**Background**

People who read, write or play from printed sheets want an even strip of light across the page, from a lamp that takes little of the desk. We need a mains desk lamp with a long tubular shade for two bulbs, carried on an arm over a small base.

**Goals**

- Use two standard tubular bulbs: E14, 230 V, 25 W, 25 mm diameter, 85 mm long. The user changes them without tools.
- With the light pointing straight down, its height can be changed by at least 150 mm. At its lowest it reaches at least 180 mm in front of the base.
- With the lamp raised, the shade turns at least a quarter turn each way. No movement may damage the wiring.
- The light stays where it is left. Moving it takes no more than 15 N at the shade, and one hand should be enough.
- Factory cost is below €40.

**Constraints**

- Volume is 3,000 lamps a year.
- The lamp is at most 450 mm wide across the shade. With the shade level it stands under a shelf 450 mm above the desk.
- The base covers at most 120 by 170 mm.
- The lamp stays upright on a 6° slope in every position.
- It is used indoors in dry rooms, on an earthed 230 V supply, and must satisfy IEC 60598. A 12 mm test finger may not reach live terminals.
- The maker is a small lighting factory. Special tooling for this lamp may cost €6,000 in all, and there is no dedicated assembly line.

**Design reasoning**

**1. What reach does to a small base**

The head will weigh about 0.33 kg with its bulbs. At full reach it hangs about 0.33 m ahead of the pivot: 0.33 × 9.81 × 0.33 = 1.1 N m. Arm and swivel bring this to about 1.3 N m, which the arm's joint must hold. The same load tries to tip the lamp over the base's front edge.

**2. Arm length and swing**

I put the head's tilting joint 303 mm from the arm's pivot. The line between them swings from 66° to 16° above the desk. That lowers the light by 193 mm and brings it 206 mm ahead of the base. An arm of 357 mm would just use up the shelf height, but it would raise the load to about 1.5 N m.

The arm is an S with two opposite 52° bends, so its top lies flatter than the line to the pivot. At the back stop the head folds 40° down to aim straight at the desk. A straight arm would need 66°, and the swivel gives 65°.

The cord enters the arm's rear end. Leading it through the base would need a hollow pivot, and a 5.4 mm cord has no room beside the 14 mm springs of a 22 mm joint.

**3. A base that stays down**

The pivot stands 21 mm from the base's rear edge. The 144 mm felt pad puts the tipping edge 72 mm ahead of the base's middle, so a 2.0 kg base resists with 2.0 × 9.81 × 0.072 = 1.41 N m. At full reach, arm and head (0.5 kg) tip with 1.3 − 0.5 × 9.81 × 0.127 = 0.68 N m. Pressing the shade down the last few degrees takes about 3 N and adds 0.62 N m. The sum, 1.30 N m, would leave such a base standing. A 1.5 kg base would tip, and so would a 2.0 kg one with the pivot in its middle.

Raising asks for more. Around mid-swing it takes about 10 N, and on a 2.0 kg base about 7 N, at 0.37 m from the rear edge, tips the lamp. This base weighs 4.3 kg and holds the knuckle 20 mm higher, so the lamp tips at (7 × 0.37 + 2.3 × 9.81 × 0.072) / 0.39 = 10.8 N.

Cast iron puts 3.9 kg into a block 36.5 mm high. The nut sits in a recess 28 mm deep, which keeps the stud short. A 1.5 mm steel channel covers it. I judge that a drawn cover's press tools would use up the tooling money; this one needs two bends on standard tools. The block closes its open ends.

**4. A joint that holds without a knob**

The alternatives are a clamp knob, which needs a second hand at every move, and a spring-balanced arm, which adds links and cost. I use a friction hinge: two steel half-balls with a 1 mm phenolic laminate washer between them.

Three disc springs in series press with about 800 N. On a mean radius of 7.6 mm, with a friction coefficient of 0.33, that gives 2.0 N m. The springs' rub on their greased shim adds about 0.3. The total of 2.3 N m is 1.8 times the load, and remains to be tested.

The springs are pressed 0.66 mm together, so 0.1 mm of wear costs about a seventh of the force. A single spring, pressed 0.22 mm, would lose nearly half. A set screw locks the adjustment.

A lug in a curved groove limits the swing to 50°. At the back stop the cord grip is 26 mm above the desk, which leaves the cord room to bend.

**5. A swivel with two axes**

A plain ball joint would also let the long shade roll askew, and nothing would limit the twist of the wires. So the ball tilts on two cross pins, 91.5° in all, and its shell turns 150° each way to a stop pin. Springs load both movements with about 250 N. The estimated friction is 0.45 N m, against 0.33 × 9.81 × 0.0455 = 0.15 N m from the head. Tilting the head up then takes (0.45 + 0.15) / 0.0455 = 13 N at the shade's axis. Springs pressed to 330 N would rub with 0.6 N m and make it 16 N, which is over the limit.

The sleeved wires pass through the middle. The ball's bore opens over lips of 10 mm radius, so tilting does not pinch them.

**6. Two bulbs in a slim tube**

Side by side, two 27 mm holders need 54 mm and a much fatter shade. End to end, they fit a 49 mm shade with 11 mm around each bulb. I set the holders back to back in the middle, so that the switch and the terminal block lie between them and no wire passes a bulb.

A bulb ends 153 mm from the middle and must come out 25 mm before it clears its holder. The 392 mm shade leaves 18 mm beyond that. Its slot is 30.2 mm wide at the narrowest.

The shade is 1 mm aluminium, 0.12 kg. In steel it would weigh 0.36 kg and raise the knuckle's load to about 2.1 N m, almost all its friction.

**7. One thread, bought fittings**

Stud, arm, stem and holders share the M10x1 lamp thread, so one nut and one toothed washer serve base and head. This helps the cost aim.

Bought: holders, bulbs, nipples, rocker switch, terminal block, cord with plug, cord grip, clip, bush, disc springs, shim, pins, nuts, toothed washers, wire terminals and all screws but the pivot screw.

**8. Making 3,000 a year**

- Base cover, bracket: laser-cut and folded. Holes stay clear of the bends.
- Switch cover: laser-cut flat.
- Weight: sand-cast with draft; nut recess and stud hole are milled.
- Pad: felt, cut on a steel-rule die.
- Knuckle halves, swivel parts and pivot screw: turned, then milled where needed. The cup is only turned. Inside corners are rounded for the cutter.
- Friction washer: routed from sheet.
- Arm: threaded, then bent to one radius, with straights for the clamp.
- Shade: laser-cut, rolled, drilled and painted, white inside.
- End caps: spun from aluminium over a split mandrel.
- Saddle and stem washer: sawn from aluminium section and drilled; the saddle's hole is broached to a D.

**9. Assembly**

1. Braze the upper knuckle half to the arm; paint.
2. Build the swivel: socket, stop pin, springs, cup, ball, cross pins. Screw it and the cord grip to the arm.
3. Clamp lower knuckle half, cover and weight with one nut; glue on the pad.
4. Join the knuckle, set its friction and lock it.
5. Fit holders and terminal block to the bracket and wire them.
6. Put stem washer, shade and saddle on the stem. Slide the bracket in from the shade's end and tighten the nut through the slot.
7. Glue on the caps and bend the shade's tabs into their rims.
8. Draw the cores up the arm, tighten the cord grip, connect earth and neutral.
9. Wire the switch outside the shade; fit cover and switch.
10. Test earth and insulation; fit the bulbs.

**10. Check against the brief**

- Bulbs: two 25 W E14 bulbs fit. The slot leaves no room to pinch them, so they are to be rolled in with the fingertips. That this works without tools isn't shown: it must be tried on a sample shade, and the slot widened if it fails.
- Even light: not shown. The holders keep the bulbs' lit lengths 186 mm apart, so the light on the page must be measured, above all with the shade at its lowest. If the middle is too dim, the holders must move outward and face each other, and the switch and wiring must be rearranged to suit.
- Height change and reach: met, 193 mm and 206 mm.
- Turn: met, 150° each way with the arm raised. Near the desk the shade's end touches first.
- Wiring: both swivel movements have stops; life to be tested.
- Holding and hand force: to be tested. I estimate 3 to 11 N along the arm's swing. Tilting the head up takes about 0.6 N m: 9 N at the shade's front and 13 N at its axis. With the arm high, a straight push down tilts the head first, so lowering there takes a push along the swing, which the base bears.
- One hand: to be tested. Lowering works with one hand if the push is straight down or, with the arm high, along the swing. Raising takes about 10 N around mid-swing, and the lamp tips at 10.8 N. That is barely above the estimated pull, so raising must be tried with a trial weight before the casting pattern is made. The hand must hold the shade around its middle, as a pull at its front tilts the head first.
- Width: met, 396 mm over the caps.
- Shelf: met, 400 mm at most with the shade level.
- Base: met, 118 by 152 mm. The arm's tail overhangs its rear edge by up to 42 mm.
- Slope: met by calculation, about 43° at worst, sideways with the arm up: the pad's edge is 50 mm from the middle, and the centre of mass about 53 mm high.
- Test finger: the gap beside the switch cover is 3 mm, but between the bracket's round ears and the shade it is 10.5 mm, which lets in the finger's tapered tip; to be confirmed on the assembled lamp. If the tip reaches a live terminal, the ears need an insulating screen.
- IEC 60598, including temperatures at 50 W: to be tested.
- Cost and tooling: not costed, so the €40 and the €6,000 both stay open until suppliers' prices are added up, before release. The folded base, common thread and bought fittings serve them; the 2.2 kg of iron that raising asks for adds cost.

Two weak spots remain. At 4.8 kg the lamp is heavy to carry; that is the price of a small base and long reach. With the base held and the arm against a stop, I estimate that pushes above about 33 N overload the friction washer and above about 40 N the bracket. A free-standing lamp tips long before that.

design.py (build123d, millimetres) builds the pieces and their assembly, and ends with product, the parts list, where each made piece names the folder of its shop programs. Its other words: bodies: what moves as one, the first standing still; joins: how the copies of a body hold; joints: a tree, each at 0 in the pose drawn; holds_by: the pair that keeps a setting, or hand, or load; stops: copies that meet at the end of a range; cables: drawn only; order: each copy with the way it comes from, and how far; show: about six seconds of the product at work; yearly: how many are made in a year; spec: the ratings, loads, sizes and flows of such a product; turn: leaves its place by turning. Part 1 of 2:

FILE: design.py
"""Tubular desk lamp for two E14 bulbs, on a friction knuckle and a swivel that turns and tilts."""
from math import cos, degrees, radians, sin, sqrt, tan

from build123d import *


ARM_LEAN = 30                      # the arm's tail rises at this angle
HEAD_TURN, HEAD_TILT = 5.5, 12     # about the arm's top, then upward
ARM_BACK, ARM_FORWARD = 10, 40
TILT_UP, TILT_DOWN = 26.5, 65      # from the line of the arm's top

# Lamp thread M10x1 (ISO 261), on stud, arm, stem and holders
THREAD, PITCH, THREAD_HOLE = 10, 1, 10.5
THREAD_L, CHAMFER = 11, 0.7        # on stud, arm and stem
NUT_H, LOCK_T = 5, 0.9             # thin nut ISO 4035, toothed washer DIN 6797

# Base
BASE_W, BASE_L, BASE_H, BASE_SLOPE = 99, 152, 40, 14            # the height gives the weight that raising with one hand asks for
BASE_T, BASE_BEND, BASE_LIFT = 1.5, 2, 2
PIVOT_Y = 55
PAD_W, PAD_L, PAD_T, PAD_R = 100, 144, 2, 3
WEIGHT_L, WEIGHT_R = 149, 2        # its ends close the cover's channel
WEIGHT_PLAY, WEIGHT_DRAFT = 1, 1.5
WEIGHT_H = BASE_H - BASE_T - PAD_T
RECESS_D, RECESS_DEPTH = 26, 28                   # for the nut and its socket
STUD_HOLE = (8.2, 10.4, 2.2)       # width, length and corner: cover and weight key the stud by its flats

# Knuckle
KNUCKLE_R, NECK_D, FOOT_H, TOP_H = 11, 14, 14, 16.5
LAP_R = 11.3                       # each neck clears the other half by this radius
ARM_RISE, BRAZE_GAP = 18, 0.05
STUD_L, STUD_FLATS = 17.5, 8
FRICTION_D, FRICTION_BORE, FRICTION_T = 21.5, 6.2, 1
PIVOT_D, PIVOT_HOLE, PIVOT_L, PIVOT_THREAD = 6, 6.1, 13.5, 7.5  # M6
LOCK_SCREW_L = 4                   # jams the pivot screw's tip, once the friction is set
SCREW_HEAD_D, SLOT_W, SLOT_DEPTH = 13.6, 1.6, 2
COUNTERBORE_D, COUNTERBORE_X = 14.25, 4
PIVOT_DISC = (14, 7.2, 0.8, 0.08)  # DIN 2093: outside, bore, thickness, rise (0.3 when free)
PIVOT_DISCS = 3                    # in series, 0.66 from free, they press with 800 N: 2.3 N m of friction, against 1.3 of weight at most
PIVOT_DISC_H = PIVOT_DISC[2] + PIVOT_DISC[3]
SHIM = (12, 6, 0.5)                # DIN 988, hard and greased: the springs rub on it, and spare the screw's head
SHIM_X = COUNTERBORE_X + PIVOT_DISCS * PIVOT_DISC_H
SCREW_X = SHIM_X + SHIM[2]
LUG_AT, LUG_W, LUG_H, LUG_FROM, LUG_SWEEP = 6.8, 5, 3.2, 155, 20   # the stop; angles from +y toward +z
GROOVE_W, GROOVE_DEPTH = 5.4, 2.6
GROOVE_PLAY = degrees((GROOVE_W - LUG_W) / 2 / LUG_AT)
GROOVE_FROM = LUG_FROM + ARM_LEAN - ARM_FORWARD + GROOVE_PLAY
GROOVE_SWEEP = LUG_SWEEP + ARM_FORWARD + ARM_BACK - 2 * GROOVE_PLAY

# Arm and cord grip
TUBE_D, TUBE_WALL, BEND_R, BEND_ANGLE = 10, 1.5, 95, 52
STRAIGHTS = (63, 53, 56)           # tail, upright, top
TAIL = 48                          # behind the knuckle's neck
ARM_IN = 10                        # screwed into grip and swivel
GRIP_D, GRIP_L, GRIP_DRAFT, GRIP_R = 14, 18, 1.5, 2.5
GRIP_NUT_FLATS, GRIP_NUT_H = 13, 3
GRIP_IN = ARM_IN - GRIP_NUT_H
GRIP_BORE, GRIP_SCREW, GRIP_SCREW_L, GRIP_SCREW_AT, GRIP_BITE = 7, 6, 5.5, 11.5, 1
CORD_D, CORE_D = 5.4, 2.1          # H03V2V2-F 3 x 0.75, for 90 C; grip and tail take its 5.2 to 6.7 (EN 50525)
SHEATH_IN, SLEEVE_D = 50, 5        # the sheath ends in the tail, and the loose cores run on in a silicone glass sleeve

# Swivel, from the ball's centre
BALL_R, STEM_FILLET, STEM_BORE = 8, 1, 6.5
COLLAR_D, COLLAR_T, COLLAR_Z, STEM_L, STEM_FLAT = 16, 3, 19.5, 15.5, 4.2
FAN_W, LIP_R, LIP_Z = 7, 10, 9.5   # the wires bend over round lips, which leave the bore at this height
WAY_R = LIP_R + STEM_BORE / 2
PIN_D, PIN_L, PIN_SEAT, PIN_HOLE = 4, 6, 3.97, 4.1              # tight in the ball, running in the shell
SHELL_D, SHELL_BORE, SHELL_NECK, SHELL_END_D, SHELL_END_BORE = 20, 16.2, 15, 15, 13
SHELL_FRONT, SHELL_STEP, SHELL_BARREL, SHELL_L, NOTCH_W, NOTCH_Z = 5, 10.2, 15, 26, 10.6, -2
CUP_D, CUP_BORE, CUP_BACK, CUP_FRONT = 16, 11.5, 7.375, 3.8
SWIVEL_DISC = (16, 8.2, 0.6, 0.275)  # DIN 2093, as above (rise 0.45 when free): three in series press with 250 N
DISC_H = SWIVEL_DISC[2] + SWIVEL_DISC[3]
SOCKET_Z = CUP_BACK + 3 * DISC_H
SOCKET_END, SOCKET_PLAY, SOCKET_DRILLED, SOCKET_LEAD, SOCKET_MOUTH, SEAT_Z = 29, 0.05, 12.5, 118, 0.4, 17
BOSS_D, BOSS_H, TOOTH_FILLET = 9, 5.5, 1.25
STOP_L, STOP_Z, TURN_EACH_WAY = 5, 13, 150                      # a pin, tight in the shell, meets the socket's tooth

# Head, from the shade's axis: the slot faces -z, the stem comes from +y
SHADE_R, SHADE_T, SHADE_L, SLOT_ANGLE = 24.5, 1, 392, 80
ROLL_START, ROLL_ANGLE = SLOT_ANGLE / 2 - 90, 360 - SLOT_ANGLE
STEM_PLAY = 0.1
STAKES, STAKE_ARC, SLIT_ARC, STAKE_BEND, STAKE_L = (-20, 90, 200), 14, 2.5, 35, 2.8   # tabs in the caps, from +y toward +z
CAP_D, CAP_T, CAP_H, CAP_PLAY = 55, 0.5, 8, 0.15
DOME_R, DOME_ANGLE, RIM_R, RIM_RETURN = 30, 23, 1.25, 5
CAP_FLAT = (CAP_D - CAP_T) / 2 - RIM_R - (DOME_R - RIM_R) * sin(radians(DOME_ANGLE))
CAP_X = SHADE_L / 2 + CAP_T / 2 + DOME_R - sqrt((DOME_R - CAP_T / 2) ** 2 - (SHADE_R - CAP_FLAT) ** 2)   # the dome lies on the shade's end
SADDLE_W, SADDLE_L, SADDLE_Y, STEM_WASHER_T = 18, 36, 18, 1.5
BRACKET_L, BRACKET_W, BRACKET_H, BRACKET_T, BRACKET_BEND = 80, 20, 26, 1.2, 1
EAR_R, EAR_BACK = BRACKET_H / 2, 14.5                           # round, so that the bracket can pass the stem's tip
SHELF, FOOT = (12, 27, -10), (25.5, 36.5, 5.5)                  # from x, to x, front edge
BLOCK_AT, CLIP_AT, EARTH_AT = (20, -1), (-21, -4.5), (-17, 10.5)   # under the shelves
M3_HOLE, TAG_HOLE, CLINCH_HOLE = 3.4, 3.2, 4.2
COVER_L, COVER_W, COVER_T, COVER_R = 76, 29.5, BRACKET_T, 1.5   # no wider than the slot, through which it comes out
COVER_SCREWS, SWITCH_Y = [(-31, 11), (31, 11)], -4
EAR, SHELF_Z, COVER_Z = BRACKET_L / 2, BRACKET_H / 2 - BRACKET_T, -BRACKET_H / 2 - COVER_T

# Bought electric parts
BEZEL, SWITCH_BODY, SWITCH_CUTOUT = (25, 16, 3), (19, 12.7, 11), (19.2, 12.9)   # the small rockers' standard cut-out
ROCKER, ROCKER_DISH, ROCKER_THROW = (16, 10, 5.5), 30, 8
BLADE, BLADE_XS = (0.8, 4.8, 6), (0, 7)                         # tabs 4.8 x 0.8, DIN 46244
RECEPTACLE, RECEPTACLE_BOX, RECEPTACLE_L, RECEPTACLE_GRIP = (3.8, 7), 9, 19.5, 0.04   # DIN 46245, with its insulation
HOLDER_D, HOLDER_L, HOLDER_ENTRY, HOLDER_WALL, HOLDER_FLOOR = 27, 53, 7, 18, 28
E14, E14_PITCH, E14_L = 14, 2.822, 16                           # IEC 60061
BULB_D, BULB_L = 25, 85
NIPPLE_L, NIPPLE_BORE, NIPPLE_FLATS, NIPPLE_HEAD = 9, 7, 14, 3
BUSH_D, BUSH_BORE, BUSH_L, BUSH_FLANGE, BUSH_HEAD = 7, 6, 5, 9, 1
BLOCK, BLOCK_POLE, BLOCK_WEB, BLOCK_ENTRY = (16, 16, 12), 4.5, 8, 5
CLIP_BORE, CLIP_T, CLIP_W, CLIP_REACH = 4.6, 1.2, 8, 6.5        # squeezes the sleeve
TAG_T, TAG_L, SMALL_LOCK_T = 0.5, 11, 0.4
PLUG_D, PLUG_L = 36, 48

UP = (Align.CENTER, Align.CENTER, Align.MIN)
DOWN = (Align.CENTER, Align.CENTER, Align.MAX)


def polar(r, angle):
    return r * cos(radians(angle)), r * sin(radians(angle))


def make_ring(outer, bore, height):
    with BuildPart() as ring:
        Cylinder(outer / 2, height, align=UP)
        Hole(bore / 2)
    return ring.part


def arc_slot(start, sweep, width):
    """Outline of the knuckle's lug, or of a way for it."""
    with BuildSketch() as slot:
        with BuildLine(mode=Mode.PRIVATE):
            track = CenterArc((0, 0), LUG_AT, start, sweep)
        SlotArc(track, width)
    return slot.sketch


def make_base_cover():
    top, edge = BASE_H - BASE_T / 2, BASE_W / 2 - BASE_T / 2 * tan(radians(45 - BASE_SLOPE / 2))
    hem = edge + (top - BASE_LIFT) * tan(radians(BASE_SLOPE))
    with BuildPart() as cover:
        with BuildSketch(Plane.XZ):
            with BuildLine():
                FilletPolyline((-hem, BASE_LIFT), (-edge, top), (edge, top), (hem, BASE_LIFT), radius=BASE_BEND + BASE_T / 2)
            trace(line_width=BASE_T)
        extrude(amount=BASE_L / 2, both=True)
        with BuildSketch():
            with Locations((0, PIVOT_Y)):
                RectangleRounded(*STUD_HOLE)
        extrude(amount=BASE_H, mode=Mode.SUBTRACT)
    return cover.part


def make_weight(drilled=True):
    slope = tan(radians(BASE_SLOPE))
    top_w = BASE_W + 2 * (BASE_T * slope - BASE_T / cos(radians(BASE_SLOPE)) - WEIGHT_PLAY)
    with BuildPart() as weight:
        with BuildSketch():
            Rectangle(top_w + 2 * WEIGHT_H * slope, WEIGHT_L)
        with BuildSketch(Plane.XY.offset(WEIGHT_H)):
            Rectangle(top_w, WEIGHT_L - 2 * WEIGHT_H * tan(radians(WEIGHT_DRAFT)))
        loft(ruled=True)
        fillet(weight.edges().group_by(Axis.Z)[-1].filter_by(Axis.Y), WEIGHT_R)
        if drilled:
            with BuildSketch():
                with Locations((0, PIVOT_Y)):
                    RectangleRounded(*STUD_HOLE)
            extrude(amount=WEIGHT_H, mode=Mode.SUBTRACT)
            with Locations((0, PIVOT_Y, 0)):
                Cylinder(RECESS_D / 2, RECESS_DEPTH, align=UP, mode=Mode.SUBTRACT)
    return weight.part


def make_pad():
    with BuildPart() as pad:
        with BuildSketch():
            RectangleRounded(PAD_W, PAD_L, PAD_R)
            with Locations((0, PIVOT_Y)):
                Circle(RECESS_D / 2, mode=Mode.SUBTRACT)
        extrude(amount=PAD_T)
    return pad.part


def make_knuckle_foot():
    """The fixed left half of the ball, on its neck and flatted stud, with the stop lug."""
    face = Plane.YZ.offset(-FRICTION_T / 2)
    with BuildPart() as foot:
        with BuildSketch(Plane.XZ):
            with BuildLine():
                neck = (NECK_D / 2, -sqrt(KNUCKLE_R ** 2 - NECK_D ** 2 / 4))
                tip = -FOOT_H - STUD_L
                ThreePointArc((0, KNUCKLE_R), (KNUCKLE_R, 0), neck)
                Polyline(neck, (NECK_D / 2, -FOOT_H), (THREAD / 2, -FOOT_H), (THREAD / 2, tip + CHAMFER),
                         (THREAD / 2 - CHAMFER, tip), (0, tip), (0, KNUCKLE_R))
            make_face()
        revolve(axis=Axis.Z)
        with Locations((0, 0, -FOOT_H)), GridLocations(STUD_FLATS + THREAD, 0, 2, 1):
            Box(THREAD, THREAD, STUD_L, align=DOWN, mode=Mode.SUBTRACT)
        with BuildSketch(face):
            Circle(LAP_R)
        extrude(amount=LAP_R + 1, mode=Mode.SUBTRACT)
        with BuildSketch(face):
            add(arc_slot(LUG_FROM, LUG_SWEEP, LUG_W))
        extrude(amount=LUG_H)
        with Locations(face):
            Hole(PIVOT_HOLE / 2)
        with BuildSketch(Plane.YZ.offset(-COUNTERBORE_X)):
            Circle(COUNTERBORE_D / 2)
        extrude(amount=-KNUCKLE_R, mode=Mode.SUBTRACT)
    return foot.part


def make_knuckle_top():
    """The moving right half of the ball; its neck is a saddle for the arm."""
    face = Plane.YZ.offset(FRICTION_T / 2)
    with BuildPart() as top:
        Sphere(KNUCKLE_R, rotation=(0, 0, 180))
        Cylinder(NECK_D / 2, TOP_H, align=UP)
        with BuildSketch(face):
            Circle(LAP_R)
        extrude(amount=-LAP_R - 1, mode=Mode.SUBTRACT)
        with BuildSketch(face):
            add(arc_slot(GROOVE_FROM, GROOVE_SWEEP, GROOVE_W))
        extrude(amount=GROOVE_DEPTH, mode=Mode.SUBTRACT)
        with Locations(face):
            Hole(PIVOT_D / 2)
        with Locations(Location((0, 0, ARM_RISE), (90, 0, 0))):
            Hole(TUBE_D / 2 + BRAZE_GAP)
    return top.part


def make_friction_washer():
    with BuildPart() as washer:
        with BuildSketch():
            Circle(FRICTION_D / 2)
            Circle(FRICTION_BORE / 2, mode=Mode.SUBTRACT)
            add(arc_slot(LUG_FROM, LUG_SWEEP, GROOVE_W), mode=Mode.SUBTRACT)
        extrude(amount=FRICTION_T)
    return washer.part


def make_pivot_screw():
    """Its slotted head continues the ball."""
    crown = KNUCKLE_R - SCREW_X
    with BuildPart() as screw:
        with BuildSketch(Plane.XZ):
            with BuildLine():
                rim = (SCREW_HEAD_D / 2, sqrt(KNUCKLE_R ** 2 - SCREW_HEAD_D ** 2 / 4) - SCREW_X)
                RadiusArc((0, crown), rim, KNUCKLE_R)
                Polyline(rim, (SCREW_HEAD_D / 2, 0), (PIVOT_D / 2, 0), (PIVOT_D / 2, CHAMFER - PIVOT_L),
                         (PIVOT_D / 2 - CHAMFER, -PIVOT_L), (0, -PIVOT_L), (0, crown))
            make_face()
        revolve(axis=Axis.Z)
        with Locations((0, 0, crown - SLOT_DEPTH)):
            Box(SLOT_W, 2 * SCREW_HEAD_D, 2 * SLOT_DEPTH, align=UP, mode=Mode.SUBTRACT)
    return screw.part


def make_disc_spring(outer, bore, thickness, rise):
    with BuildPart() as disc:
        with BuildSketch(Plane.XZ):
            Polygon((bore / 2, rise), (outer / 2, 0), (outer / 2, thickness), (bore / 2, rise + thickness), align=None)
        revolve(axis=Axis.Z)
    return disc.part


def arm_path():
    """The S of the arm, from its tail along -y."""
    with BuildLine(Plane.YZ) as path:
        end = Line((0, 0), (-STRAIGHTS[0], 0))
        for angle, length in zip((-BEND_ANGLE, BEND_ANGLE), STRAIGHTS[1:]):
            bend = JernArc(end @ 1, end % 1, BEND_R, angle)
            end = Line(bend @ 1, bend @ 1 + (bend % 1) * length)
    return path.wire()


def make_arm():
    path = arm_path()
    with BuildPart() as arm:
        with BuildSketch(Plane.XZ):
            Circle(TUBE_D / 2)
            Circle(TUBE_D / 2 - TUBE_WALL, mode=Mode.SUBTRACT)
        sweep(path=path)
    return arm.part


def make_cord_grip():
    """Screws onto the arm's tail at z = 0; a nylon screw in its side presses on the cord."""
    with BuildPart() as grip:
        with BuildSketch():
            Circle(GRIP_D / 2)
        extrude(amount=GRIP_L, taper=GRIP_DRAFT)
        fillet(grip.edges().sort_by(Axis.Z)[-1], GRIP_R)
        Hole(GRIP_BORE / 2)
        Cylinder(THREAD / 2, GRIP_IN, align=UP, mode=Mode.SUBTRACT)
        with Locations(Location((0, 0, GRIP_SCREW_AT), (0, 90, 0))):
            Cylinder(GRIP_SCREW / 2, GRIP_D, align=UP, mode=Mode.SUBTRACT)
    return grip.part


def seat(play):
    """The 45 degree cone on which the shell turns, as (radius, z) at its two ends."""
    return [(d / 2 - play, (d - SHELL_NECK) / 2 - play - SEAT_Z) for d in (SHELL_NECK, SHELL_END_BORE)]


def make_swivel_socket():
    """Screws onto the arm, and leads the wires in by a cone. Its boss carries the springs, and its tooth ends the shell's turn."""
    head, tail = seat(SOCKET_PLAY)
    tapped, drilled, core, bore = THREAD_L - SOCKET_END, SOCKET_DRILLED - SOCKET_END, (THREAD - PITCH) / 2, STEM_BORE / 2
    flank = 180 - TURN_EACH_WAY
    with BuildPart() as socket:
        with BuildSketch(Plane.XZ):
            Polygon((bore + SOCKET_MOUTH, -SOCKET_Z), (bore, -SOCKET_Z - SOCKET_MOUTH), (bore, drilled + (core - bore) / tan(radians(SOCKET_LEAD / 2))),
                    (core, drilled), (core, tapped), (THREAD / 2, tapped), (THREAD / 2, -SOCKET_END), (tail[0], -SOCKET_END), tail, head,
                    (head[0], -SOCKET_Z), align=None)
        revolve(axis=Axis.Z)
        with BuildSketch(Plane.XY.offset(-SOCKET_Z)) as way_of_pin:
            with Locations((0, PIN_D / 2 / sin(radians(flank)))):
                Polygon((0, 0), (0, -SHELL_D), (SHELL_D, -SHELL_D), polar(SHELL_D, 90 - flank), align=None)
            Circle(BOSS_D / 2, mode=Mode.SUBTRACT)
            fillet(way_of_pin.vertices().sort_by_distance((0, BOSS_D / 2))[0], TOOTH_FILLET)
            mirror(about=Plane.YZ)
        extrude(amount=-BOSS_H, mode=Mode.SUBTRACT)
    return socket.part


def make_swivel_shell():
    """Notched for the stem. Behind the springs its wall is thicker, and takes the stop pin."""
    outer, bore = SHELL_D / 2, SHELL_BORE / 2
    with BuildPart() as shell:
        with BuildSketch(Plane.XZ):
            Polygon((bore, SHELL_FRONT), (bore, -SHELL_STEP), (SHELL_NECK / 2, -SHELL_STEP), *seat(0), (SHELL_END_BORE / 2, -SHELL_L),
                    (SHELL_END_D / 2, -SHELL_L), (outer, -SHELL_BARREL), (outer, SHELL_FRONT - CHAMFER), (outer - CHAMFER, SHELL_FRONT), align=None)
        revolve(axis=Axis.Z)
        with BuildSketch(Plane.XZ):
            with Locations((0, NOTCH_Z + SHELL_D / 2)):
                SlotOverall(SHELL_D, NOTCH_W, rotation=90)
            with Locations((0, -STOP_Z)):
                Circle(PIN_SEAT / 2)
        extrude(amount=SHELL_D, mode=Mode.SUBTRACT)
        with Locations(Plane.YZ):
            Hole(PIN_HOLE / 2)
    return shell.part


def wireway():
    """The ball's bore opens into two round-bottomed grooves, which curve away over the lips."""
    with BuildPart() as way:
        with BuildSketch(Plane.XY.offset(LIP_Z)):
            with Locations((0, BALL_R)):
                SlotCenterToCenter(2 * BALL_R, STEM_BORE, rotation=90)
        revolve(axis=Axis((0, -WAY_R, LIP_Z), (-1, 0, 0)), revolution_arc=90)
        split(bisect_by=Plane.XZ)
        mirror(about=Plane.XZ)
    return way.part


def make_swivel_ball():
    """Ball, neck, collar and threaded stem, with a flat that drives the saddle and a seat for the bush."""
    under, tip = COLLAR_Z - COLLAR_T, COLLAR_Z + STEM_L
    bush_floor, grooves = tip - BUSH_L - 1, wireway()
    with BuildPart() as ball:
        with BuildSketch(Plane.XZ) as profile:
            with BuildLine():
                neck = (THREAD / 2, sqrt(BALL_R ** 2 - THREAD ** 2 / 4))
                ThreePointArc((0, -BALL_R), (BALL_R, 0), neck)
                Polyline(neck, (THREAD / 2, under), (COLLAR_D / 2, under), (COLLAR_D / 2, COLLAR_Z), (THREAD / 2, COLLAR_Z),
                         (THREAD / 2, tip - CHAMFER), (THREAD / 2 - CHAMFER, tip), (BUSH_D / 2, tip), (BUSH_D / 2, bush_floor),
                         (STEM_BORE / 2, bush_floor - 0.1), (STEM_BORE / 2, LIP_Z), (0, LIP_Z), (0, -BALL_R))
            make_face()
            fillet(profile.vertices().filter_by(lambda v: abs(v.X - THREAD / 2) < 0.01 and v.Y < COLLAR_Z - 1), STEM_FILLET)
        revolve(axis=Axis.Z)
        Box(FAN_W, SHELL_D, SHELL_D, align=DOWN, mode=Mode.SUBTRACT)
        add(grooves, mode=Mode.SUBTRACT)
        with Locations(Plane.YZ):
            Hole(PIN_SEAT / 2)
        with Locations((STEM_FLAT, 0, COLLAR_Z)):
            Box(THREAD, THREAD, STEM_L, align=(Align.MIN, Align.CENTER, Align.MIN), mode=Mode.SUBTRACT)
    return ball.part


def make_swivel_cup():
    with BuildPart() as cup:
        with Locations((0, 0, -CUP_BACK)):
            Cylinder(CUP_D / 2, CUP_BACK - CUP_FRONT, align=UP)
        Hole(CUP_BORE / 2, SHELL_D)
        Sphere(BALL_R, mode=Mode.SUBTRACT)
    return cup.part


def cap_line():
    """Middle of the cap's wall as (radius, height): face, dome, rim, return and collar."""
    collar = SHADE_R + CAP_PLAY + CAP_T / 2
    with BuildLine() as line:
        face = Line((0, CAP_T / 2), (CAP_FLAT, CAP_T / 2))
        dome = JernArc(face @ 1, face % 1, DOME_R, DOME_ANGLE)
        rim = JernArc(dome @ 1, dome % 1, RIM_R, 180 - DOME_ANGLE - RIM_RETURN)
        run = (rim @ 1).X - collar - RIM_R * (1 - sin(radians(RIM_RETURN)))
        back = Line(rim @ 1, rim @ 1 + (rim % 1) * run / cos(radians(RIM_RETURN)))
        neck = JernArc(back @ 1, back % 1, RIM_R, RIM_RETURN - 90)
        Line(neck @ 1, (collar, CAP_H))
    return line.wire()


def stake_root():
    """Where the shade's tabs begin, just behind the cap's collar."""
    return CAP_X - (cap_line().order_edges()[-1] @ 0).Y - CAP_PLAY / tan(radians(STAKE_BEND))

def make_shade(staked=True):
    """A rolled C, with three tabs slit in each end. Once the caps are on, the tabs are bent out into their hollow rims."""
    root = stake_root()
    with BuildPart() as shade:
        with BuildSketch(Plane.YZ):
            with BuildLine():
                CenterArc((0, 0), SHADE_R - SHADE_T / 2, ROLL_START, ROLL_ANGLE)
            trace(line_width=SHADE_T)
        extrude(amount=SHADE_L / 2, both=True)
        with Locations(Location((0, SHADE_R, 0), (-90, 0, 90))):
            Hole(THREAD / 2 + STEM_PLAY, SHADE_R / 2)
        for angle, side in [(angle - STAKE_ARC / 2, side) for angle in STAKES for side in (-1, 1)]:
            for start, arc in [(-SLIT_ARC, STAKE_ARC + 2 * SLIT_ARC)] if staked else [(-SLIT_ARC, SLIT_ARC), (STAKE_ARC, SLIT_ARC)]:
                with BuildSketch(Plane.XY.rotated((angle + start, 0, 0))):
                    with Locations((side * (root + CAP_H / 2), SHADE_R)):
                        Rectangle(CAP_H, 4 * SHADE_T)
                revolve(axis=Axis.X, revolution_arc=arc, mode=Mode.SUBTRACT)
            if staked:
                with BuildSketch(Plane.XY.rotated((angle, 0, 0))):
                    with BuildLine():
                        bend = JernArc((side * root, SHADE_R - SHADE_T / 2), (side, 0), RIM_R + (CAP_T + SHADE_T) / 2, side * STAKE_BEND)
                        Line(bend @ 1, bend @ 1 + (bend % 1) * STAKE_L)
                    trace(line_width=SHADE_T)
                revolve(axis=Axis.X, revolution_arc=STAKE_ARC)
    return shade.part


def make_end_cap():
    line = cap_line()
    with BuildPart() as cap:
        with BuildSketch(Plane.XZ):
            trace(line.edges(), line_width=CAP_T)
        revolve(axis=Axis.Z)
    return cap.part


def make_saddle():
    """Fills the shade's curve behind the flat bracket; its D-hole keys the shade to the stem."""
    with BuildPart() as saddle:
        with BuildSketch(Plane.YZ):
            Circle(SHADE_R - SHADE_T)
            with Locations((SADDLE_Y, 0)):
                Rectangle(SHADE_R, SADDLE_W, align=(Align.MIN, Align.CENTER), mode=Mode.INTERSECT)
        extrude(amount=SADDLE_L / 2, both=True)
        with BuildSketch(Plane.XZ):
            Circle(THREAD / 2 + STEM_PLAY)
            with Locations((STEM_FLAT + STEM_PLAY, 0)):
                Rectangle(THREAD, THREAD, align=(Align.MIN, Align.CENTER), mode=Mode.SUBTRACT)
        extrude(amount=-SHADE_R, mode=Mode.SUBTRACT)
    return saddle.part


def make_stem_washer():
    """Lies between the stem's flat collar and the shade, hollowed to the shade's curve."""
    with BuildPart() as washer:
        with BuildSketch(Plane.YZ):
            Rectangle(SHADE_R + STEM_WASHER_T, SADDLE_W, align=(Align.MIN, Align.CENTER))
            Circle(SHADE_R, mode=Mode.SUBTRACT)
        extrude(amount=SADDLE_W / 2, both=True)
        with Locations(Plane.XZ):
            Hole(THREAD / 2 + STEM_PLAY, 2 * SHADE_R)
    return washer.part


def make_bracket():
    """A strip on the stem with an ear for each holder, two shelves above for the wiring and two feet below for the cover."""
    x, y, z, bend = EAR - BRACKET_T / 2, SADDLE_Y - BRACKET_T / 2, (BRACKET_H - BRACKET_T) / 2, BRACKET_BEND + BRACKET_T / 2
    with BuildPart() as bracket:
        with BuildSketch():
            with BuildLine():
                FilletPolyline((-x, EAR_BACK), (-x, y), (x, y), (x, EAR_BACK), radius=bend)
            trace(line_width=BRACKET_T)
        extrude(amount=BRACKET_W / 2, both=True)
        with BuildSketch(Plane.YZ.offset(x), Plane.YZ.offset(-x)):
            Circle(EAR_R)
            Rectangle(EAR_BACK, 2 * EAR_R, align=(Align.MIN, Align.CENTER))
        extrude(amount=BRACKET_T / 2, both=True)
        for height, (start, end, front) in ((z, SHELF), (-z, FOOT)):
            with BuildSketch(Plane.YZ.offset(start), Plane.YZ.offset(-end)):
                with BuildLine():
                    FilletPolyline((y, 0), (y, height), (front, height), radius=bend)
                trace(line_width=BRACKET_T)
            extrude(amount=end - start, dir=(1, 0, 0))
        with Locations(Plane.YZ, Plane.XZ):
            Hole(THREAD_HOLE / 2)
        with Locations(*[(*place, z) for place in (BLOCK_AT, CLIP_AT, EARTH_AT)], *[(*place, -z) for place in COVER_SCREWS]):
            Hole(CLINCH_HOLE / 2, BRACKET_T)
    return bracket.part


def make_switch_cover():
    with BuildPart() as cover:
        with BuildSketch():
            RectangleRounded(COVER_L, COVER_W, COVER_R)
            with Locations((0, SWITCH_Y)):
                Rectangle(*SWITCH_CUTOUT, mode=Mode.SUBTRACT)
            with Locations(*COVER_SCREWS):
                Circle(M3_HOLE / 2, mode=Mode.SUBTRACT)
        extrude(amount=COVER_T)
    return cover.part


def make_switch():
    """Panel face at z = 0, body above it."""
    with BuildPart() as switch:
        Box(*BEZEL, align=DOWN)
        chamfer(switch.edges().group_by(Axis.Z)[0], 1)
        Box(*SWITCH_BODY, align=UP)
        with BuildSketch(Plane.XZ):                    # spring ears
            with Locations((0, COVER_T)):
                Trapezoid(SWITCH_CUTOUT[0] + 0.8, 5, 84, align=(Align.CENTER, Align.MIN))
        extrude(amount=SWITCH_BODY[1] / 4, both=True)
        Box(ROCKER[0] + 1.6, ROCKER[1] + 0.2, 2 * ROCKER[2], mode=Mode.SUBTRACT)
        with Locations(*[(x, 0, SWITCH_BODY[2]) for x in BLADE_XS]):
            Box(*BLADE, align=UP)
    return switch.part


def make_receptacle():
    """Pushes onto a tab at z = 0; the wire is crimped in its far end."""
    with BuildPart() as receptacle:
        Box(*RECEPTACLE, RECEPTACLE_BOX, align=UP)
        Cylinder(RECEPTACLE[0] / 2 - 0.1, RECEPTACLE_L, align=UP)
        Box(BLADE[0] - RECEPTACLE_GRIP, *BLADE[1:], align=UP, mode=Mode.SUBTRACT)
    return receptacle.part


def make_rocker():
    with BuildPart() as rocker:
        with BuildSketch(Plane.XZ):
            with BuildLine():
                left, right = (-ROCKER[0] / 2, -ROCKER[2]), (ROCKER[0] / 2, -ROCKER[2])
                RadiusArc(left, right, ROCKER_DISH)
                Polyline(right, (right[0], 1), (left[0], 1), left)
            make_face()
        extrude(amount=ROCKER[1] / 2, both=True)
    return rocker.part


def make_holder():
    """Entry M10x1 at z = 0, then the terminals' room, then the E14 socket."""
    r, socket = HOLDER_D / 2, HOLDER_FLOOR + E14_L
    with BuildPart() as holder:
        with BuildSketch(Plane.XZ):
            Polygon((THREAD / 2, 0), (r - 4, 0), (r - 2, 2), (r - 2, 8), (r, 8), (r, HOLDER_L), (r - 2, HOLDER_L), (r - 2, socket),
                    (E14 / 2, socket), (E14 / 2, HOLDER_FLOOR), (0, HOLDER_FLOOR), (0, HOLDER_WALL), (r - 4, HOLDER_WALL),
                    (r - 4, HOLDER_ENTRY), (THREAD / 2, HOLDER_ENTRY), align=None)
        revolve(axis=Axis.Z)
    return holder.part


def make_bulb():
    r, neck = BULB_D / 2, HOLDER_L - HOLDER_FLOOR
    with BuildPart() as bulb:
        with BuildSketch(Plane.XZ) as profile:
            Polygon((0, 0), (E14 / 2, 0), (E14 / 2, E14_L + 1), (E14 / 2 + 1.5, E14_L + 2), (E14 / 2 + 1.5, neck - 2), (r, neck + 6),
                    (r, BULB_L), (0, BULB_L), align=None)
            fillet(profile.vertices().group_by(Axis.Y)[-1].sort_by(Axis.X)[-1], r - 1)
        revolve(axis=Axis.Z)
    return bulb.part


def make_nipple():
    """A hollow screw; its head bears at z = 0."""
    with BuildPart() as nipple:
        with BuildSketch():
            RegularPolygon(NIPPLE_FLATS / 2, 6, major_radius=False)
        extrude(amount=NIPPLE_HEAD)
        Cylinder(THREAD / 2, NIPPLE_L, align=DOWN)
        Hole(NIPPLE_BORE / 2)
        fillet(nipple.edges().filter_by(GeomType.CIRCLE).group_by(SortBy.RADIUS)[0], CHAMFER)
    return nipple.part


def make_bush():
    with BuildPart() as bush:
        Cylinder(BUSH_FLANGE / 2, BUSH_HEAD, align=UP)
        Cylinder(BUSH_D / 2, BUSH_L, align=DOWN)
        Hole(BUSH_BORE / 2)
        fillet(bush.edges().group_by(Axis.Z)[-1].sort_by(SortBy.RADIUS)[0], BUSH_HEAD)
    return bush.part


def make_cord_clip():
    """A P-clip as screwed down: its doubled foot on z = 0, its loop along x."""
    loop = CLIP_BORE / 2 + CLIP_T
    with BuildPart() as clip:
        with BuildSketch(Plane.YZ):
            with Locations((-CLIP_REACH, 0)):
                Rectangle(CLIP_REACH + CLIP_W / 2, 2 * CLIP_T, align=(Align.MIN, Align.MIN))
            with Locations((-CLIP_REACH, loop)):
                Circle(loop)
                Circle(CLIP_BORE / 2, mode=Mode.SUBTRACT)
        extrude(amount=CLIP_W / 2, both=True)
        Hole(M3_HOLE / 2)
    return clip.part


def make_terminal_block():
    with BuildPart() as block:
        Box(*BLOCK, align=UP)
        with Locations((0, 0, BLOCK[2])):
            CounterBoreHole(1.6, 3, BLOCK[2] - BLOCK_WEB)
        with Locations((0, 0, BLOCK[2])), GridLocations(2 * BLOCK_POLE, 2 * BLOCK_POLE, 2, 2):   # wells of the terminal screws
            Hole(1.7, BLOCK[2] - BLOCK_ENTRY - 3)
        with BuildSketch(Plane.XZ):
            with Locations((-BLOCK_POLE, BLOCK_ENTRY), (BLOCK_POLE, BLOCK_ENTRY)):
                Circle(1.7)
        extrude(amount=BLOCK[1], both=True, mode=Mode.SUBTRACT)
    return block.part


def make_earth_tag():
    with BuildPart() as tag:
        with BuildSketch():
            Circle(3)
            Rectangle(TAG_L, 3, align=(Align.MAX, Align.CENTER))
            Circle(TAG_HOLE / 2, mode=Mode.SUBTRACT)
        extrude(amount=TAG_T)
    return tag.part


def make_plug():
    """The cord enters at z = 0; pins 4.8 across, 19 apart."""
    with BuildPart() as plug:
        with BuildSketch(Plane.XZ):
            Polygon((0, 0), (4, 0), (6, 14), (PLUG_D / 2, PLUG_L - 18), (PLUG_D / 2, PLUG_L), (0, PLUG_L), align=None)
        revolve(axis=Axis.Z)
        with Locations((-9.5, 0, PLUG_L), (9.5, 0, PLUG_L)):
            Cylinder(2.4, 19, align=UP)
    return plug.part


def make_screw(length):
    """M3 pan head with a cross recess, ISO 7045."""
    with BuildPart() as screw:
        Cylinder(1.5, length, align=DOWN)
        Cylinder(2.8, 2.4, align=UP)
        fillet(screw.edges().sort_by(Axis.Z)[-1], 1.2)
        with BuildSketch(Plane.XY.offset(2.4)):
            Rectangle(3, 0.8)
            Rectangle(0.8, 3)
        extrude(amount=-1.5, mode=Mode.SUBTRACT)
    return screw.part


def make_clinch_nut():
    with BuildPart() as nut:
        Cylinder(3.15, 1.5, align=UP)
        Cylinder(CLINCH_HOLE / 2, 0.9, align=DOWN)
        Hole(1.5)
    return nut.part


def make_grip_screw():
    with BuildPart() as screw:
        Cylinder(GRIP_SCREW / 2, GRIP_SCREW_L, align=UP)
        with Locations((0, 0, GRIP_SCREW_L)):
            Box(1, GRIP_SCREW, 1.2, align=DOWN, mode=Mode.SUBTRACT)
    return screw.part


def make_lock_screw():
    """M6 set screw with a hexagon socket at z = 0, ISO 4026."""
    with BuildPart() as screw:
        Cylinder(PIVOT_D / 2, LOCK_SCREW_L, align=DOWN)
        with BuildSketch():
            RegularPolygon(1.5, 6, major_radius=False)
        extrude(amount=-2, mode=Mode.SUBTRACT)
    return screw.part


def make_pin(length):
    """Dowel pin, ISO 2338."""
    with BuildPart() as pin:
        Cylinder(PIN_D / 2, length, align=UP)
        chamfer(pin.edges().filter_by(GeomType.CIRCLE), PIN_D / 10)
    return pin.part


def make_nut(across_flats, height):
    with BuildPart() as nut:
        with BuildSketch():
            RegularPolygon(across_flats / 2, 6, major_radius=False)
            Circle(THREAD / 2, mode=Mode.SUBTRACT)
        extrude(amount=height)
    return nut.part


# Places
PATH = arm_path()
FLIP = Rot(180, 0, 0)
KNUCKLE = Pos(0, PIVOT_Y, BASE_H + FOOT_H)
RIGHT = KNUCKLE * Plane.YZ.location                       # z along the pivot
LEFT = RIGHT * Rot(0, 180, 0)
LEANING = KNUCKLE * Rot(-ARM_LEAN, 0, 0)
ARM = LEANING * Pos(0, TAIL, ARM_RISE)
GRIP = ARM * Rot(-90, 0, 0) * Pos(0, 0, -GRIP_IN)
SOCKET = ARM * Pos(PATH @ 1) * Rot(90, 0, 0) * Pos(0, 0, SOCKET_END - ARM_IN)
SHELL = SOCKET * Rot(0, 0, HEAD_TURN)
STOP = SHELL * Pos(0, 0, -STOP_Z) * Rot(90, 0, 0) * Pos(0, 0, SHELL_D / 2 - STOP_L)
STEM = SHELL * Rot(-HEAD_TILT, 0, 0)
PINS = [STEM * Rot(0, side * 90, 0) * Pos(0, 0, SHELL_D / 2 - PIN_L) for side in (-1, 1)]
HEAD = STEM * Pos(0, 0, COLLAR_Z + STEM_WASHER_T + SHADE_R) * Rot(-90, 0, 0)
ENDS = [HEAD * Rot(0, side * 90, 0) for side in (-1, 1)]  # z outward along the shade
EARS = [end * Pos(0, 0, EAR - BRACKET_T) * FLIP for end in ENDS]
BACK = HEAD * Pos(0, SADDLE_Y - BRACKET_T, 0) * Rot(90, 0, 0)
TERMINALS, CLIP, EARTH = [HEAD * Pos(*place, SHELF_Z) * FLIP for place in (BLOCK_AT, CLIP_AT, EARTH_AT)]
CLINCHES = [*[HEAD * Pos(*place, BRACKET_H / 2) for place in (BLOCK_AT, CLIP_AT, EARTH_AT)], *[HEAD * Pos(*place, -SHELF_Z) for place in COVER_SCREWS]]
PANEL = HEAD * Pos(0, 0, COVER_Z)
SWITCH_AT = PANEL * Pos(0, SWITCH_Y, 0)
RECESS = Pos(0, PIVOT_Y, PAD_T + RECESS_DEPTH) * FLIP
PLUG = Pos(-200, 265, PLUG_D / 2) * Rot(0, -90, 0) * Rot(0, 0, 90)

if __name__ == "__main__":
    nut, lock_washer = make_nut(16, NUT_H), make_ring(18, THREAD_HOLE, LOCK_T)
    pivot_disc, swivel_disc = make_disc_spring(*PIVOT_DISC), make_disc_spring(*SWIVEL_DISC)
    pin, cap, nipple, holder, bulb = make_pin(PIN_L), make_end_cap(), make_nipple(), make_holder(), make_bulb()
    clinch_nut, short_screw, long_screw, receptacle = make_clinch_nut(), make_screw(5), make_screw(6), make_receptacle()
    assembly = Compound(children=[
        Location() * make_base_cover(),  # Base cover-1
        Pos(0, 0, PAD_T) * make_weight(),  # Weight-1
        Location() * make_pad(),  # Pad-1
        RECESS * lock_washer,  # Lock washer-1
        RECESS * Pos(0, 0, LOCK_T) * nut,  # Lamp nut-1
        KNUCKLE * make_knuckle_foot(),  # Knuckle foot-1
        RIGHT * Pos(0, 0, -FRICTION_T / 2) * make_friction_washer(),  # Friction washer-1
        *[LEFT * Pos(0, 0, COUNTERBORE_X + (k + k % 2) * PIVOT_DISC_H) * Rot(180 * k, 0, 0) * pivot_disc for k in range(PIVOT_DISCS)],  # Pivot disc spring
        LEFT * Pos(0, 0, SHIM_X) * make_ring(*SHIM),  # Pivot shim-1
        LEFT * Pos(0, 0, SCREW_X) * make_pivot_screw(),  # Pivot screw-1
        RIGHT * Pos(0, 0, PIVOT_L - SCREW_X + LOCK_SCREW_L) * make_lock_screw(),  # Lock screw-1
        LEANING * make_knuckle_top(),  # Knuckle top-1
        ARM * make_arm(),  # Arm-1
        GRIP * FLIP * make_nut(GRIP_NUT_FLATS, GRIP_NUT_H),  # Grip nut-1
        GRIP * make_cord_grip(),  # Cord grip-1
        GRIP * Pos(CORD_D - GRIP_BITE - GRIP_BORE / 2, 0, GRIP_SCREW_AT) * Rot(0, 90, 0) * make_grip_screw(),  # Cord grip screw-1
        SOCKET * make_swivel_socket(),  # Swivel socket-1
        SHELL * make_swivel_shell(),  # Swivel shell-1
        STOP * make_pin(STOP_L),  # Stop pin-1
        *[SHELL * Pos(0, 0, k * DISC_H - SOCKET_Z) * side * swivel_disc for k, side in ((1, FLIP), (1, Location()), (3, FLIP))],  # Swivel disc spring
        SHELL * make_swivel_cup(),  # Swivel cup-1
        STEM * make_swivel_ball(),  # Swivel ball-1
        *[place * pin for place in PINS],  # Cross pin
        STEM * Pos(0, 0, COLLAR_Z + STEM_L) * make_bush(),  # Wire bush-1
        HEAD * make_stem_washer(),  # Stem washer-1
        HEAD * make_shade(),  # Shade-1
        *[end * Pos(0, 0, CAP_X) * FLIP * cap for end in ENDS],  # End cap
        HEAD * make_saddle(),  # Saddle-1
        HEAD * make_bracket(),  # Bracket-1
        *[place * clinch_nut for place in CLINCHES],  # Clinch nut
        *[place * lock_washer for place in (BACK, *EARS)],  # Lock washer
        BACK * Pos(0, 0, LOCK_T) * nut,  # Lamp nut-2
        *[ear * Pos(0, 0, LOCK_T) * nipple for ear in EARS],  # Nipple
        *[end * Pos(0, 0, EAR) * holder for end in ENDS],  # Lamp holder
        *[end * Pos(0, 0, EAR + HOLDER_FLOOR) * bulb for end in ENDS],  # Bulb
        TERMINALS * make_terminal_block(),  # Terminal block-1
        TERMINALS * Pos(0, 0, BLOCK_WEB) * make_screw(12),  # Block screw-1
        CLIP * make_cord_clip(),  # Cord clip-1
        CLIP * Pos(0, 0, 2 * CLIP_T) * long_screw,  # Clip screw-1
        EARTH * make_earth_tag(),  # Earth tag-1
        EARTH * Pos(0, 0, TAG_T) * make_ring(6, TAG_HOLE, SMALL_LOCK_T),  # Earth washer-1
        EARTH * Pos(0, 0, TAG_T + SMALL_LOCK_T) * long_screw,  # Earth screw-1
        PANEL * make_switch_cover(),  # Switch cover-1
        *[PANEL * Pos(u, v) * FLIP * short_screw for u, v in COVER_SCREWS],  # Cover screw
        SWITCH_AT * make_switch(),  # Switch-1
        SWITCH_AT * Rot(0, ROCKER_THROW, 0) * make_rocker(),  # Rocker-1
        *[SWITCH_AT * Pos(x, 0, SWITCH_BODY[2]) * receptacle for x in BLADE_XS],  # Receptacle
        PLUG * make_plug(),  # Plug-1
    ])


def at(place, x=0, y=0, z=0):
    return list((place * Pos(x, y, z)).position)


def way(place, x, y, z):
    return list(Vector(at(place, x, y, z)) - place.position)


def thread(male, d, pitch, start, end):
    return {"male": male, "d": d, "pitch": pitch, "from": list(start), "to": list(end)}


def made(folder, material, finish, **more):
    return {"folder": folder, "material": material, "finish": finish, **more}


def put(copy, place, direction, travel):
    return {"put": [copy], "from": way(place, *direction), "travel": travel}


def through_slot(copy, first):
    """In through the shade's slot, then a short move to its place."""
    return {"put": [copy], "path": [way(HEAD, *first), way(HEAD, 0, 0, -50)]}


def core(colour, *points):
    """A wire inside the head, through points (place, direction)."""
    return {"d": CORE_D, "finish": colour + " plastic", "through": [["head", at(HEAD, *p), way(HEAD, *d)] for p, d in points]}


def from_sleeve(k):
    """Where core k of the three leaves the sleeve."""
    return Vector(SLEEVE_END) + (0, *polar(CORE_D / sqrt(3), 30 + 120 * k)), LEFTWARD


def terminal(pole, face, heading):
    """Between a mouth of the terminal block and its screw: pole -1 is neutral and 1 switched live; face -1 is its front."""
    ys = sorted(BLOCK_AT[1] + face * y for y in (BLOCK_POLE, BLOCK[1] / 2))[::heading]
    return [((BLOCK_AT[0] + pole * BLOCK_POLE, y, SHELF_Z - BLOCK_ENTRY), (0, heading, 0)) for y in ys]


def to_holder(colour, side, pole):
    """From the terminal block through a nipple to the holder's terminal: in front of the switch to the left, behind the block to the right."""
    by = [((BLOCK_AT[0] - 14, -17, 1 - pole * 1.5), LEFTWARD), ((-20, -13, -1 - pole * 1.5), (-1, 0.5, 0))] if side < 0 else [((26 + pole * 2, 12, pole * 1.5), (1, -0.3, -0.4))]
    return core(colour, *terminal(pole, side, side), *by, *[((side * x, 0, side * pole * 1.5), (side, 0, 0)) for x in (EAR - 5, EAR + HOLDER_WALL)])


def copies(name, count, first=1):
    return [f"{name}-{k}" for k in range(first, first + count)]


def crimp(k):
    return BLADE_XS[k], SWITCH_Y, COVER_Z + SWITCH_BODY[2] + RECEPTACLE_L


SWING, TILT = [-ARM_BACK, ARM_FORWARD], [HEAD_TILT - TILT_UP, HEAD_TILT + TILT_DOWN]
TURN = [-TURN_EACH_WAY - HEAD_TURN, TURN_EACH_WAY - HEAD_TURN]
WORLD, X, Y, Z = Location(), (1, 0, 0), (0, 1, 0), (0, 0, 1)

LEFTWARD, FRONT, BELOW = (-1, 0, 0), (0, -1, 0), (0, 0, -1)

LOOP = (CLIP_AT[1] + CLIP_REACH, SHELF_Z - CLIP_BORE / 2 - CLIP_T)   # y and z of the sleeve in its clip
SLEEVE_END = (CLIP_AT[0] - CLIP_W / 2 - 2, *LOOP)
SHEATH_END = ["arm", at(ARM, y=-SHEATH_IN), way(ARM, *FRONT)]
PAST_STEM = (0, SHADE_R + STEM_WASHER_T - STEM_L - SADDLE_Y - 0.5, 0)
CORD_GRIP = "nylon cord grip (strain relief bush) with clamp screw, female M10x1"
SWITCH = "snap-in rocker switch, single-pole, 250 V 6 A T105"
ARM_THREADS = [thread(True, THREAD, PITCH, (0, 0, 0), (0, -THREAD_L, 0)),
               thread(True, THREAD, PITCH, PATH @ 1, PATH @ 1 - (PATH % 1) * THREAD_L)]

product = {
    "name": "Tubular desk lamp",
    "yearly": 3000,
    "pieces": {
        "Base cover": made("base_cover", "mild steel S235", "black paint"),
        "Weight": made("weight", "cast iron", "black paint"),
        "Pad": made("pad", "felt", "#1c2a20 felt"),
        "Knuckle foot": made("knuckle_foot", "structural steel S355", "black paint",
                             threads=[thread(True, THREAD, PITCH, (0, 0, -FOOT_H - STUD_L), (0, 0, THREAD_L - FOOT_H - STUD_L))]),
        "Knuckle top": made("knuckle_top", "structural steel S355", "black paint",   # steel, because brazing would soften brass
                            threads=[thread(False, PIVOT_D, 1, (FRICTION_T / 2, 0, 0), (KNUCKLE_R, 0, 0))]),
        "Friction washer": made("friction_washer", "phenolic laminate", "black plastic"),
        "Pivot screw": made("pivot_screw", "free-cutting steel 11SMnPb30", "black paint",
                            threads=[thread(True, PIVOT_D, 1, (0, 0, -PIVOT_L), (0, 0, PIVOT_THREAD - PIVOT_L))]),
        "Arm": made("arm", "structural steel S355", "black paint", threads=ARM_THREADS),
        "Swivel socket": made("swivel_socket", "free-cutting steel 11SMnPb30", "nickel",
                              threads=[thread(False, THREAD, PITCH, (0, 0, -SOCKET_END), (0, 0, THREAD_L - SOCKET_END))]),
        "Swivel shell": made("swivel_shell", "brass C360", "chrome"),
        "Swivel ball": made("swivel_ball", "brass C360", "chrome",
                            threads=[thread(True, THREAD, PITCH, (0, 0, COLLAR_Z + STEM_L), (0, 0, COLLAR_Z + STEM_L - THREAD_L))]),
        "Swivel cup": made("swivel_cup", "brass C360", "brass"),
        "Shade": made("shade", "aluminium 5052-H32", "black paint", inside="#e9e4d4 paint", set=True),
        "End cap": made("end_cap", "aluminium 5052-H32", "black paint"),
        "Saddle": made("saddle", "aluminium 6063-T6", "aluminium"),
        "Stem washer": made("stem_washer", "aluminium 6063-T6", "aluminium"),
        "Bracket": made("bracket", "mild steel S235", "zinc steel"),   # plated, so that every face carries the earth on
        "Switch cover": made("switch_cover", "steel DC01", "#e9e4d4 paint"),
        "Lamp nut": {"bought": "ISO4035 M10x1"},
        "Grip nut": {"bought": "flat lamp nut M10x1, 13 across flats", "material": "mild steel S235", "finish": "black paint",
                     "threads": [thread(False, THREAD, PITCH, (0, 0, 0), (0, 0, GRIP_NUT_H))]},
        "Lock washer": {"bought": "toothed lock washer DIN 6797 J10.5", "material": "spring steel", "finish": "zinc steel"},
        "Pivot disc spring": {"bought": "disc spring DIN 2093 14 x 7.2 x 0.8", "material": "spring steel", "finish": "blackened steel"},
        "Pivot shim": {"bought": "hardened shim washer DIN 988 6 x 12 x 0.5", "material": "spring steel", "finish": "steel"},
        "Lock screw": {"bought": "ISO4026 M6x4", "finish": "blackened steel"},
        "Swivel disc spring": {"bought": "disc spring DIN 2093 16 x 8.2 x 0.6", "material": "spring steel", "finish": "blackened steel"},
        "Cross pin": {"bought": "ISO2338 4x6"},
        "Stop pin": {"bought": "ISO2338 4x5"},
        "Cord grip": {"bought": CORD_GRIP, "material": "PA6", "finish": "black plastic",
                      "threads": [thread(False, THREAD, PITCH, (0, 0, 0), (0, 0, GRIP_IN))]},
        "Cord grip screw": {"bought": CORD_GRIP, "material": "PA6", "finish": "black plastic"},
        "Wire bush": {"bought": "push-in insulating bush (grommet) for M10x1 lamp tube, 7 x 6", "material": "PA6", "finish": "white plastic"},
        "Nipple": {"bought": "hexagon-head lamp nipple M10x1 x 9 with rounded bore", "material": "mild steel S235", "finish": "zinc steel",
                   "threads": [thread(True, THREAD, PITCH, (0, 0, 0), (0, 0, -NIPPLE_L))]},
        "Lamp holder": {"bought": "lamp holder E14 250 V 2 A T210, entry M10x1 with locking screw", "material": "PBT-GF30 V0",
                        "finish": "#e6d8b4 plastic", "grams": 20,
                        "threads": [thread(False, THREAD, PITCH, (0, 0, 0), (0, 0, HOLDER_ENTRY)),
                                    thread(False, E14, E14_PITCH, (0, 0, HOLDER_FLOOR), (0, 0, HOLDER_FLOOR + E14_L))]},
        "Bulb": {"bought": "tubular bulb E14 230 V 25 W, 25 x 85", "material": "glass", "finish": "clear", "grams": 14,
                 "threads": [thread(True, E14, E14_PITCH, (0, 0, 0), (0, 0, E14_L))]},
        "Switch": {"bought": SWITCH, "material": "PA6 V0", "finish": "#efeadb plastic", "grams": 5},
        "Rocker": {"bought": SWITCH, "material": "PA6 V0", "finish": "#efeadb plastic", "grams": 1},
        "Terminal block": {"bought": "terminal block 2-pole 250 V 2.5 mm2 T110", "material": "PA6 V0", "finish": "white plastic", "grams": 5},
        "Receptacle": {"bought": "fully insulated push-on terminal (receptacle) 4.8 x 0.8, DIN 46245", "material": "brass C260", "finish": "white plastic", "grams": 1},
        "Cord clip": {"bought": "nylon P-clip (cable clamp) for 5 mm, T105", "material": "PA6", "finish": "white plastic"},
        "Clinch nut": {"bought": "CLINCH M3"},
        "Block screw": {"bought": "ISO7045 M3x12"},
        "Clip screw": {"bought": "ISO7045 M3x6"},
        "Cover screw": {"bought": "ISO7045 M3x5", "finish": "white paint"},
        "Earth screw": {"bought": "ISO7045 M3x6"},
        "Earth washer": {"bought": "toothed lock washer DIN 6797 A3.2", "material": "spring steel", "finish": "zinc steel"},
        "Earth tag": {"bought": "earth ring terminal M3", "material": "brass C260", "finish": "brass"},
        "Plug": {"bought": "earthed mains plug CEE 7/7 250 V, moulded on a cord 3 x 0.75 mm2", "material": "PVC", "finish": "black plastic", "grams": 40},
    },
    "bodies": {
        "base": ["Base cover-1"],
        "arm": ["Arm-1", "Knuckle top-1", "Pivot screw-1", "Pivot shim-1", "Lock screw-1", "Grip nut-1", "Cord grip-1", "Cord grip screw-1", "Swivel socket-1"],
        "swivel": ["Swivel shell-1", "Stop pin-1", "Swivel cup-1", *copies("Swivel disc spring", 3)],
        "head": ["Shade-1", "Swivel ball-1", "Wire bush-1", "Stem washer-1", "Saddle-1", "Bracket-1", "Lamp nut-2", *copies("Lock washer", 3, 2),
                 *copies("Clinch nut", len(CLINCHES)), "Terminal block-1", "Block screw-1", "Cord clip-1", "Clip screw-1",
                 "Earth screw-1", "Earth washer-1", "Earth tag-1", "Switch cover-1", "Switch-1",
                 *[copy for name in ("Cross pin", "End cap", "Nipple", "Lamp holder", "Bulb", "Cover screw", "Receptacle") for copy in copies(name, 2)]],
        "rocker": ["Rocker-1"],
    },
    "joins": [
        ["Knuckle top-1", "Arm-1", "solder"],          # silver braze, by torch
        ["Swivel socket-1", "Arm-1", "glue"],          # thread locker, high strength
        ["Pad-1", "Weight-1", "glue"],
        *[[copy, "Swivel ball-1", "press"] for copy in (*copies("Cross pin", 2), "Wire bush-1")],
        ["Stop pin-1", "Swivel shell-1", "press"],
        *[[copy, "Bracket-1", "press"] for copy in copies("Clinch nut", len(CLINCHES))],
        *[["Shade-1", copy, how] for copy in copies("End cap", 2) for how in ("stake", "glue")],   # epoxy for 150 C keeps the caps from turning
        ["Switch-1", "Switch cover-1", "snap"],
        *[[copy, "Switch-1", "press"] for copy in copies("Receptacle", 2)],
    ],
    "joints": [
        {"name": "swing", "type": "hinge", "on": "base", "moves": "arm", "at": at(KNUCKLE), "axis": X,
         "range": SWING, "holds_by": ["Friction washer-1", "Knuckle top-1"]},
        {"name": "turn", "type": "hinge", "on": "arm", "moves": "swivel", "at": at(SOCKET, z=-SEAT_Z), "axis": way(SOCKET, *Z),
         "range": TURN, "holds_by": ["Swivel shell-1", "Swivel socket-1"]},
        {"name": "tilt", "type": "hinge", "on": "swivel", "moves": "head", "at": at(STEM), "axis": way(STEM, *X),
         "range": TILT, "holds_by": ["Swivel cup-1", "Swivel ball-1"]},
        {"name": "switch", "type": "hinge", "on": "head", "moves": "rocker", "at": at(SWITCH_AT), "axis": way(PANEL, *Y),
         "range": [-2 * ROCKER_THROW, 0], "holds_by": ["Rocker-1", "Switch-1"]},
    ],
    "stops": [{"joint": joint, "at": end, "between": pair} for joint, ends, pair in (
        ("swing", SWING, ["Knuckle top-1", "Knuckle foot-1"]),
        ("turn", TURN, ["Stop pin-1", "Swivel socket-1"]),
        ("tilt", TILT, ["Swivel ball-1", "Swivel shell-1"])) for end in ends],
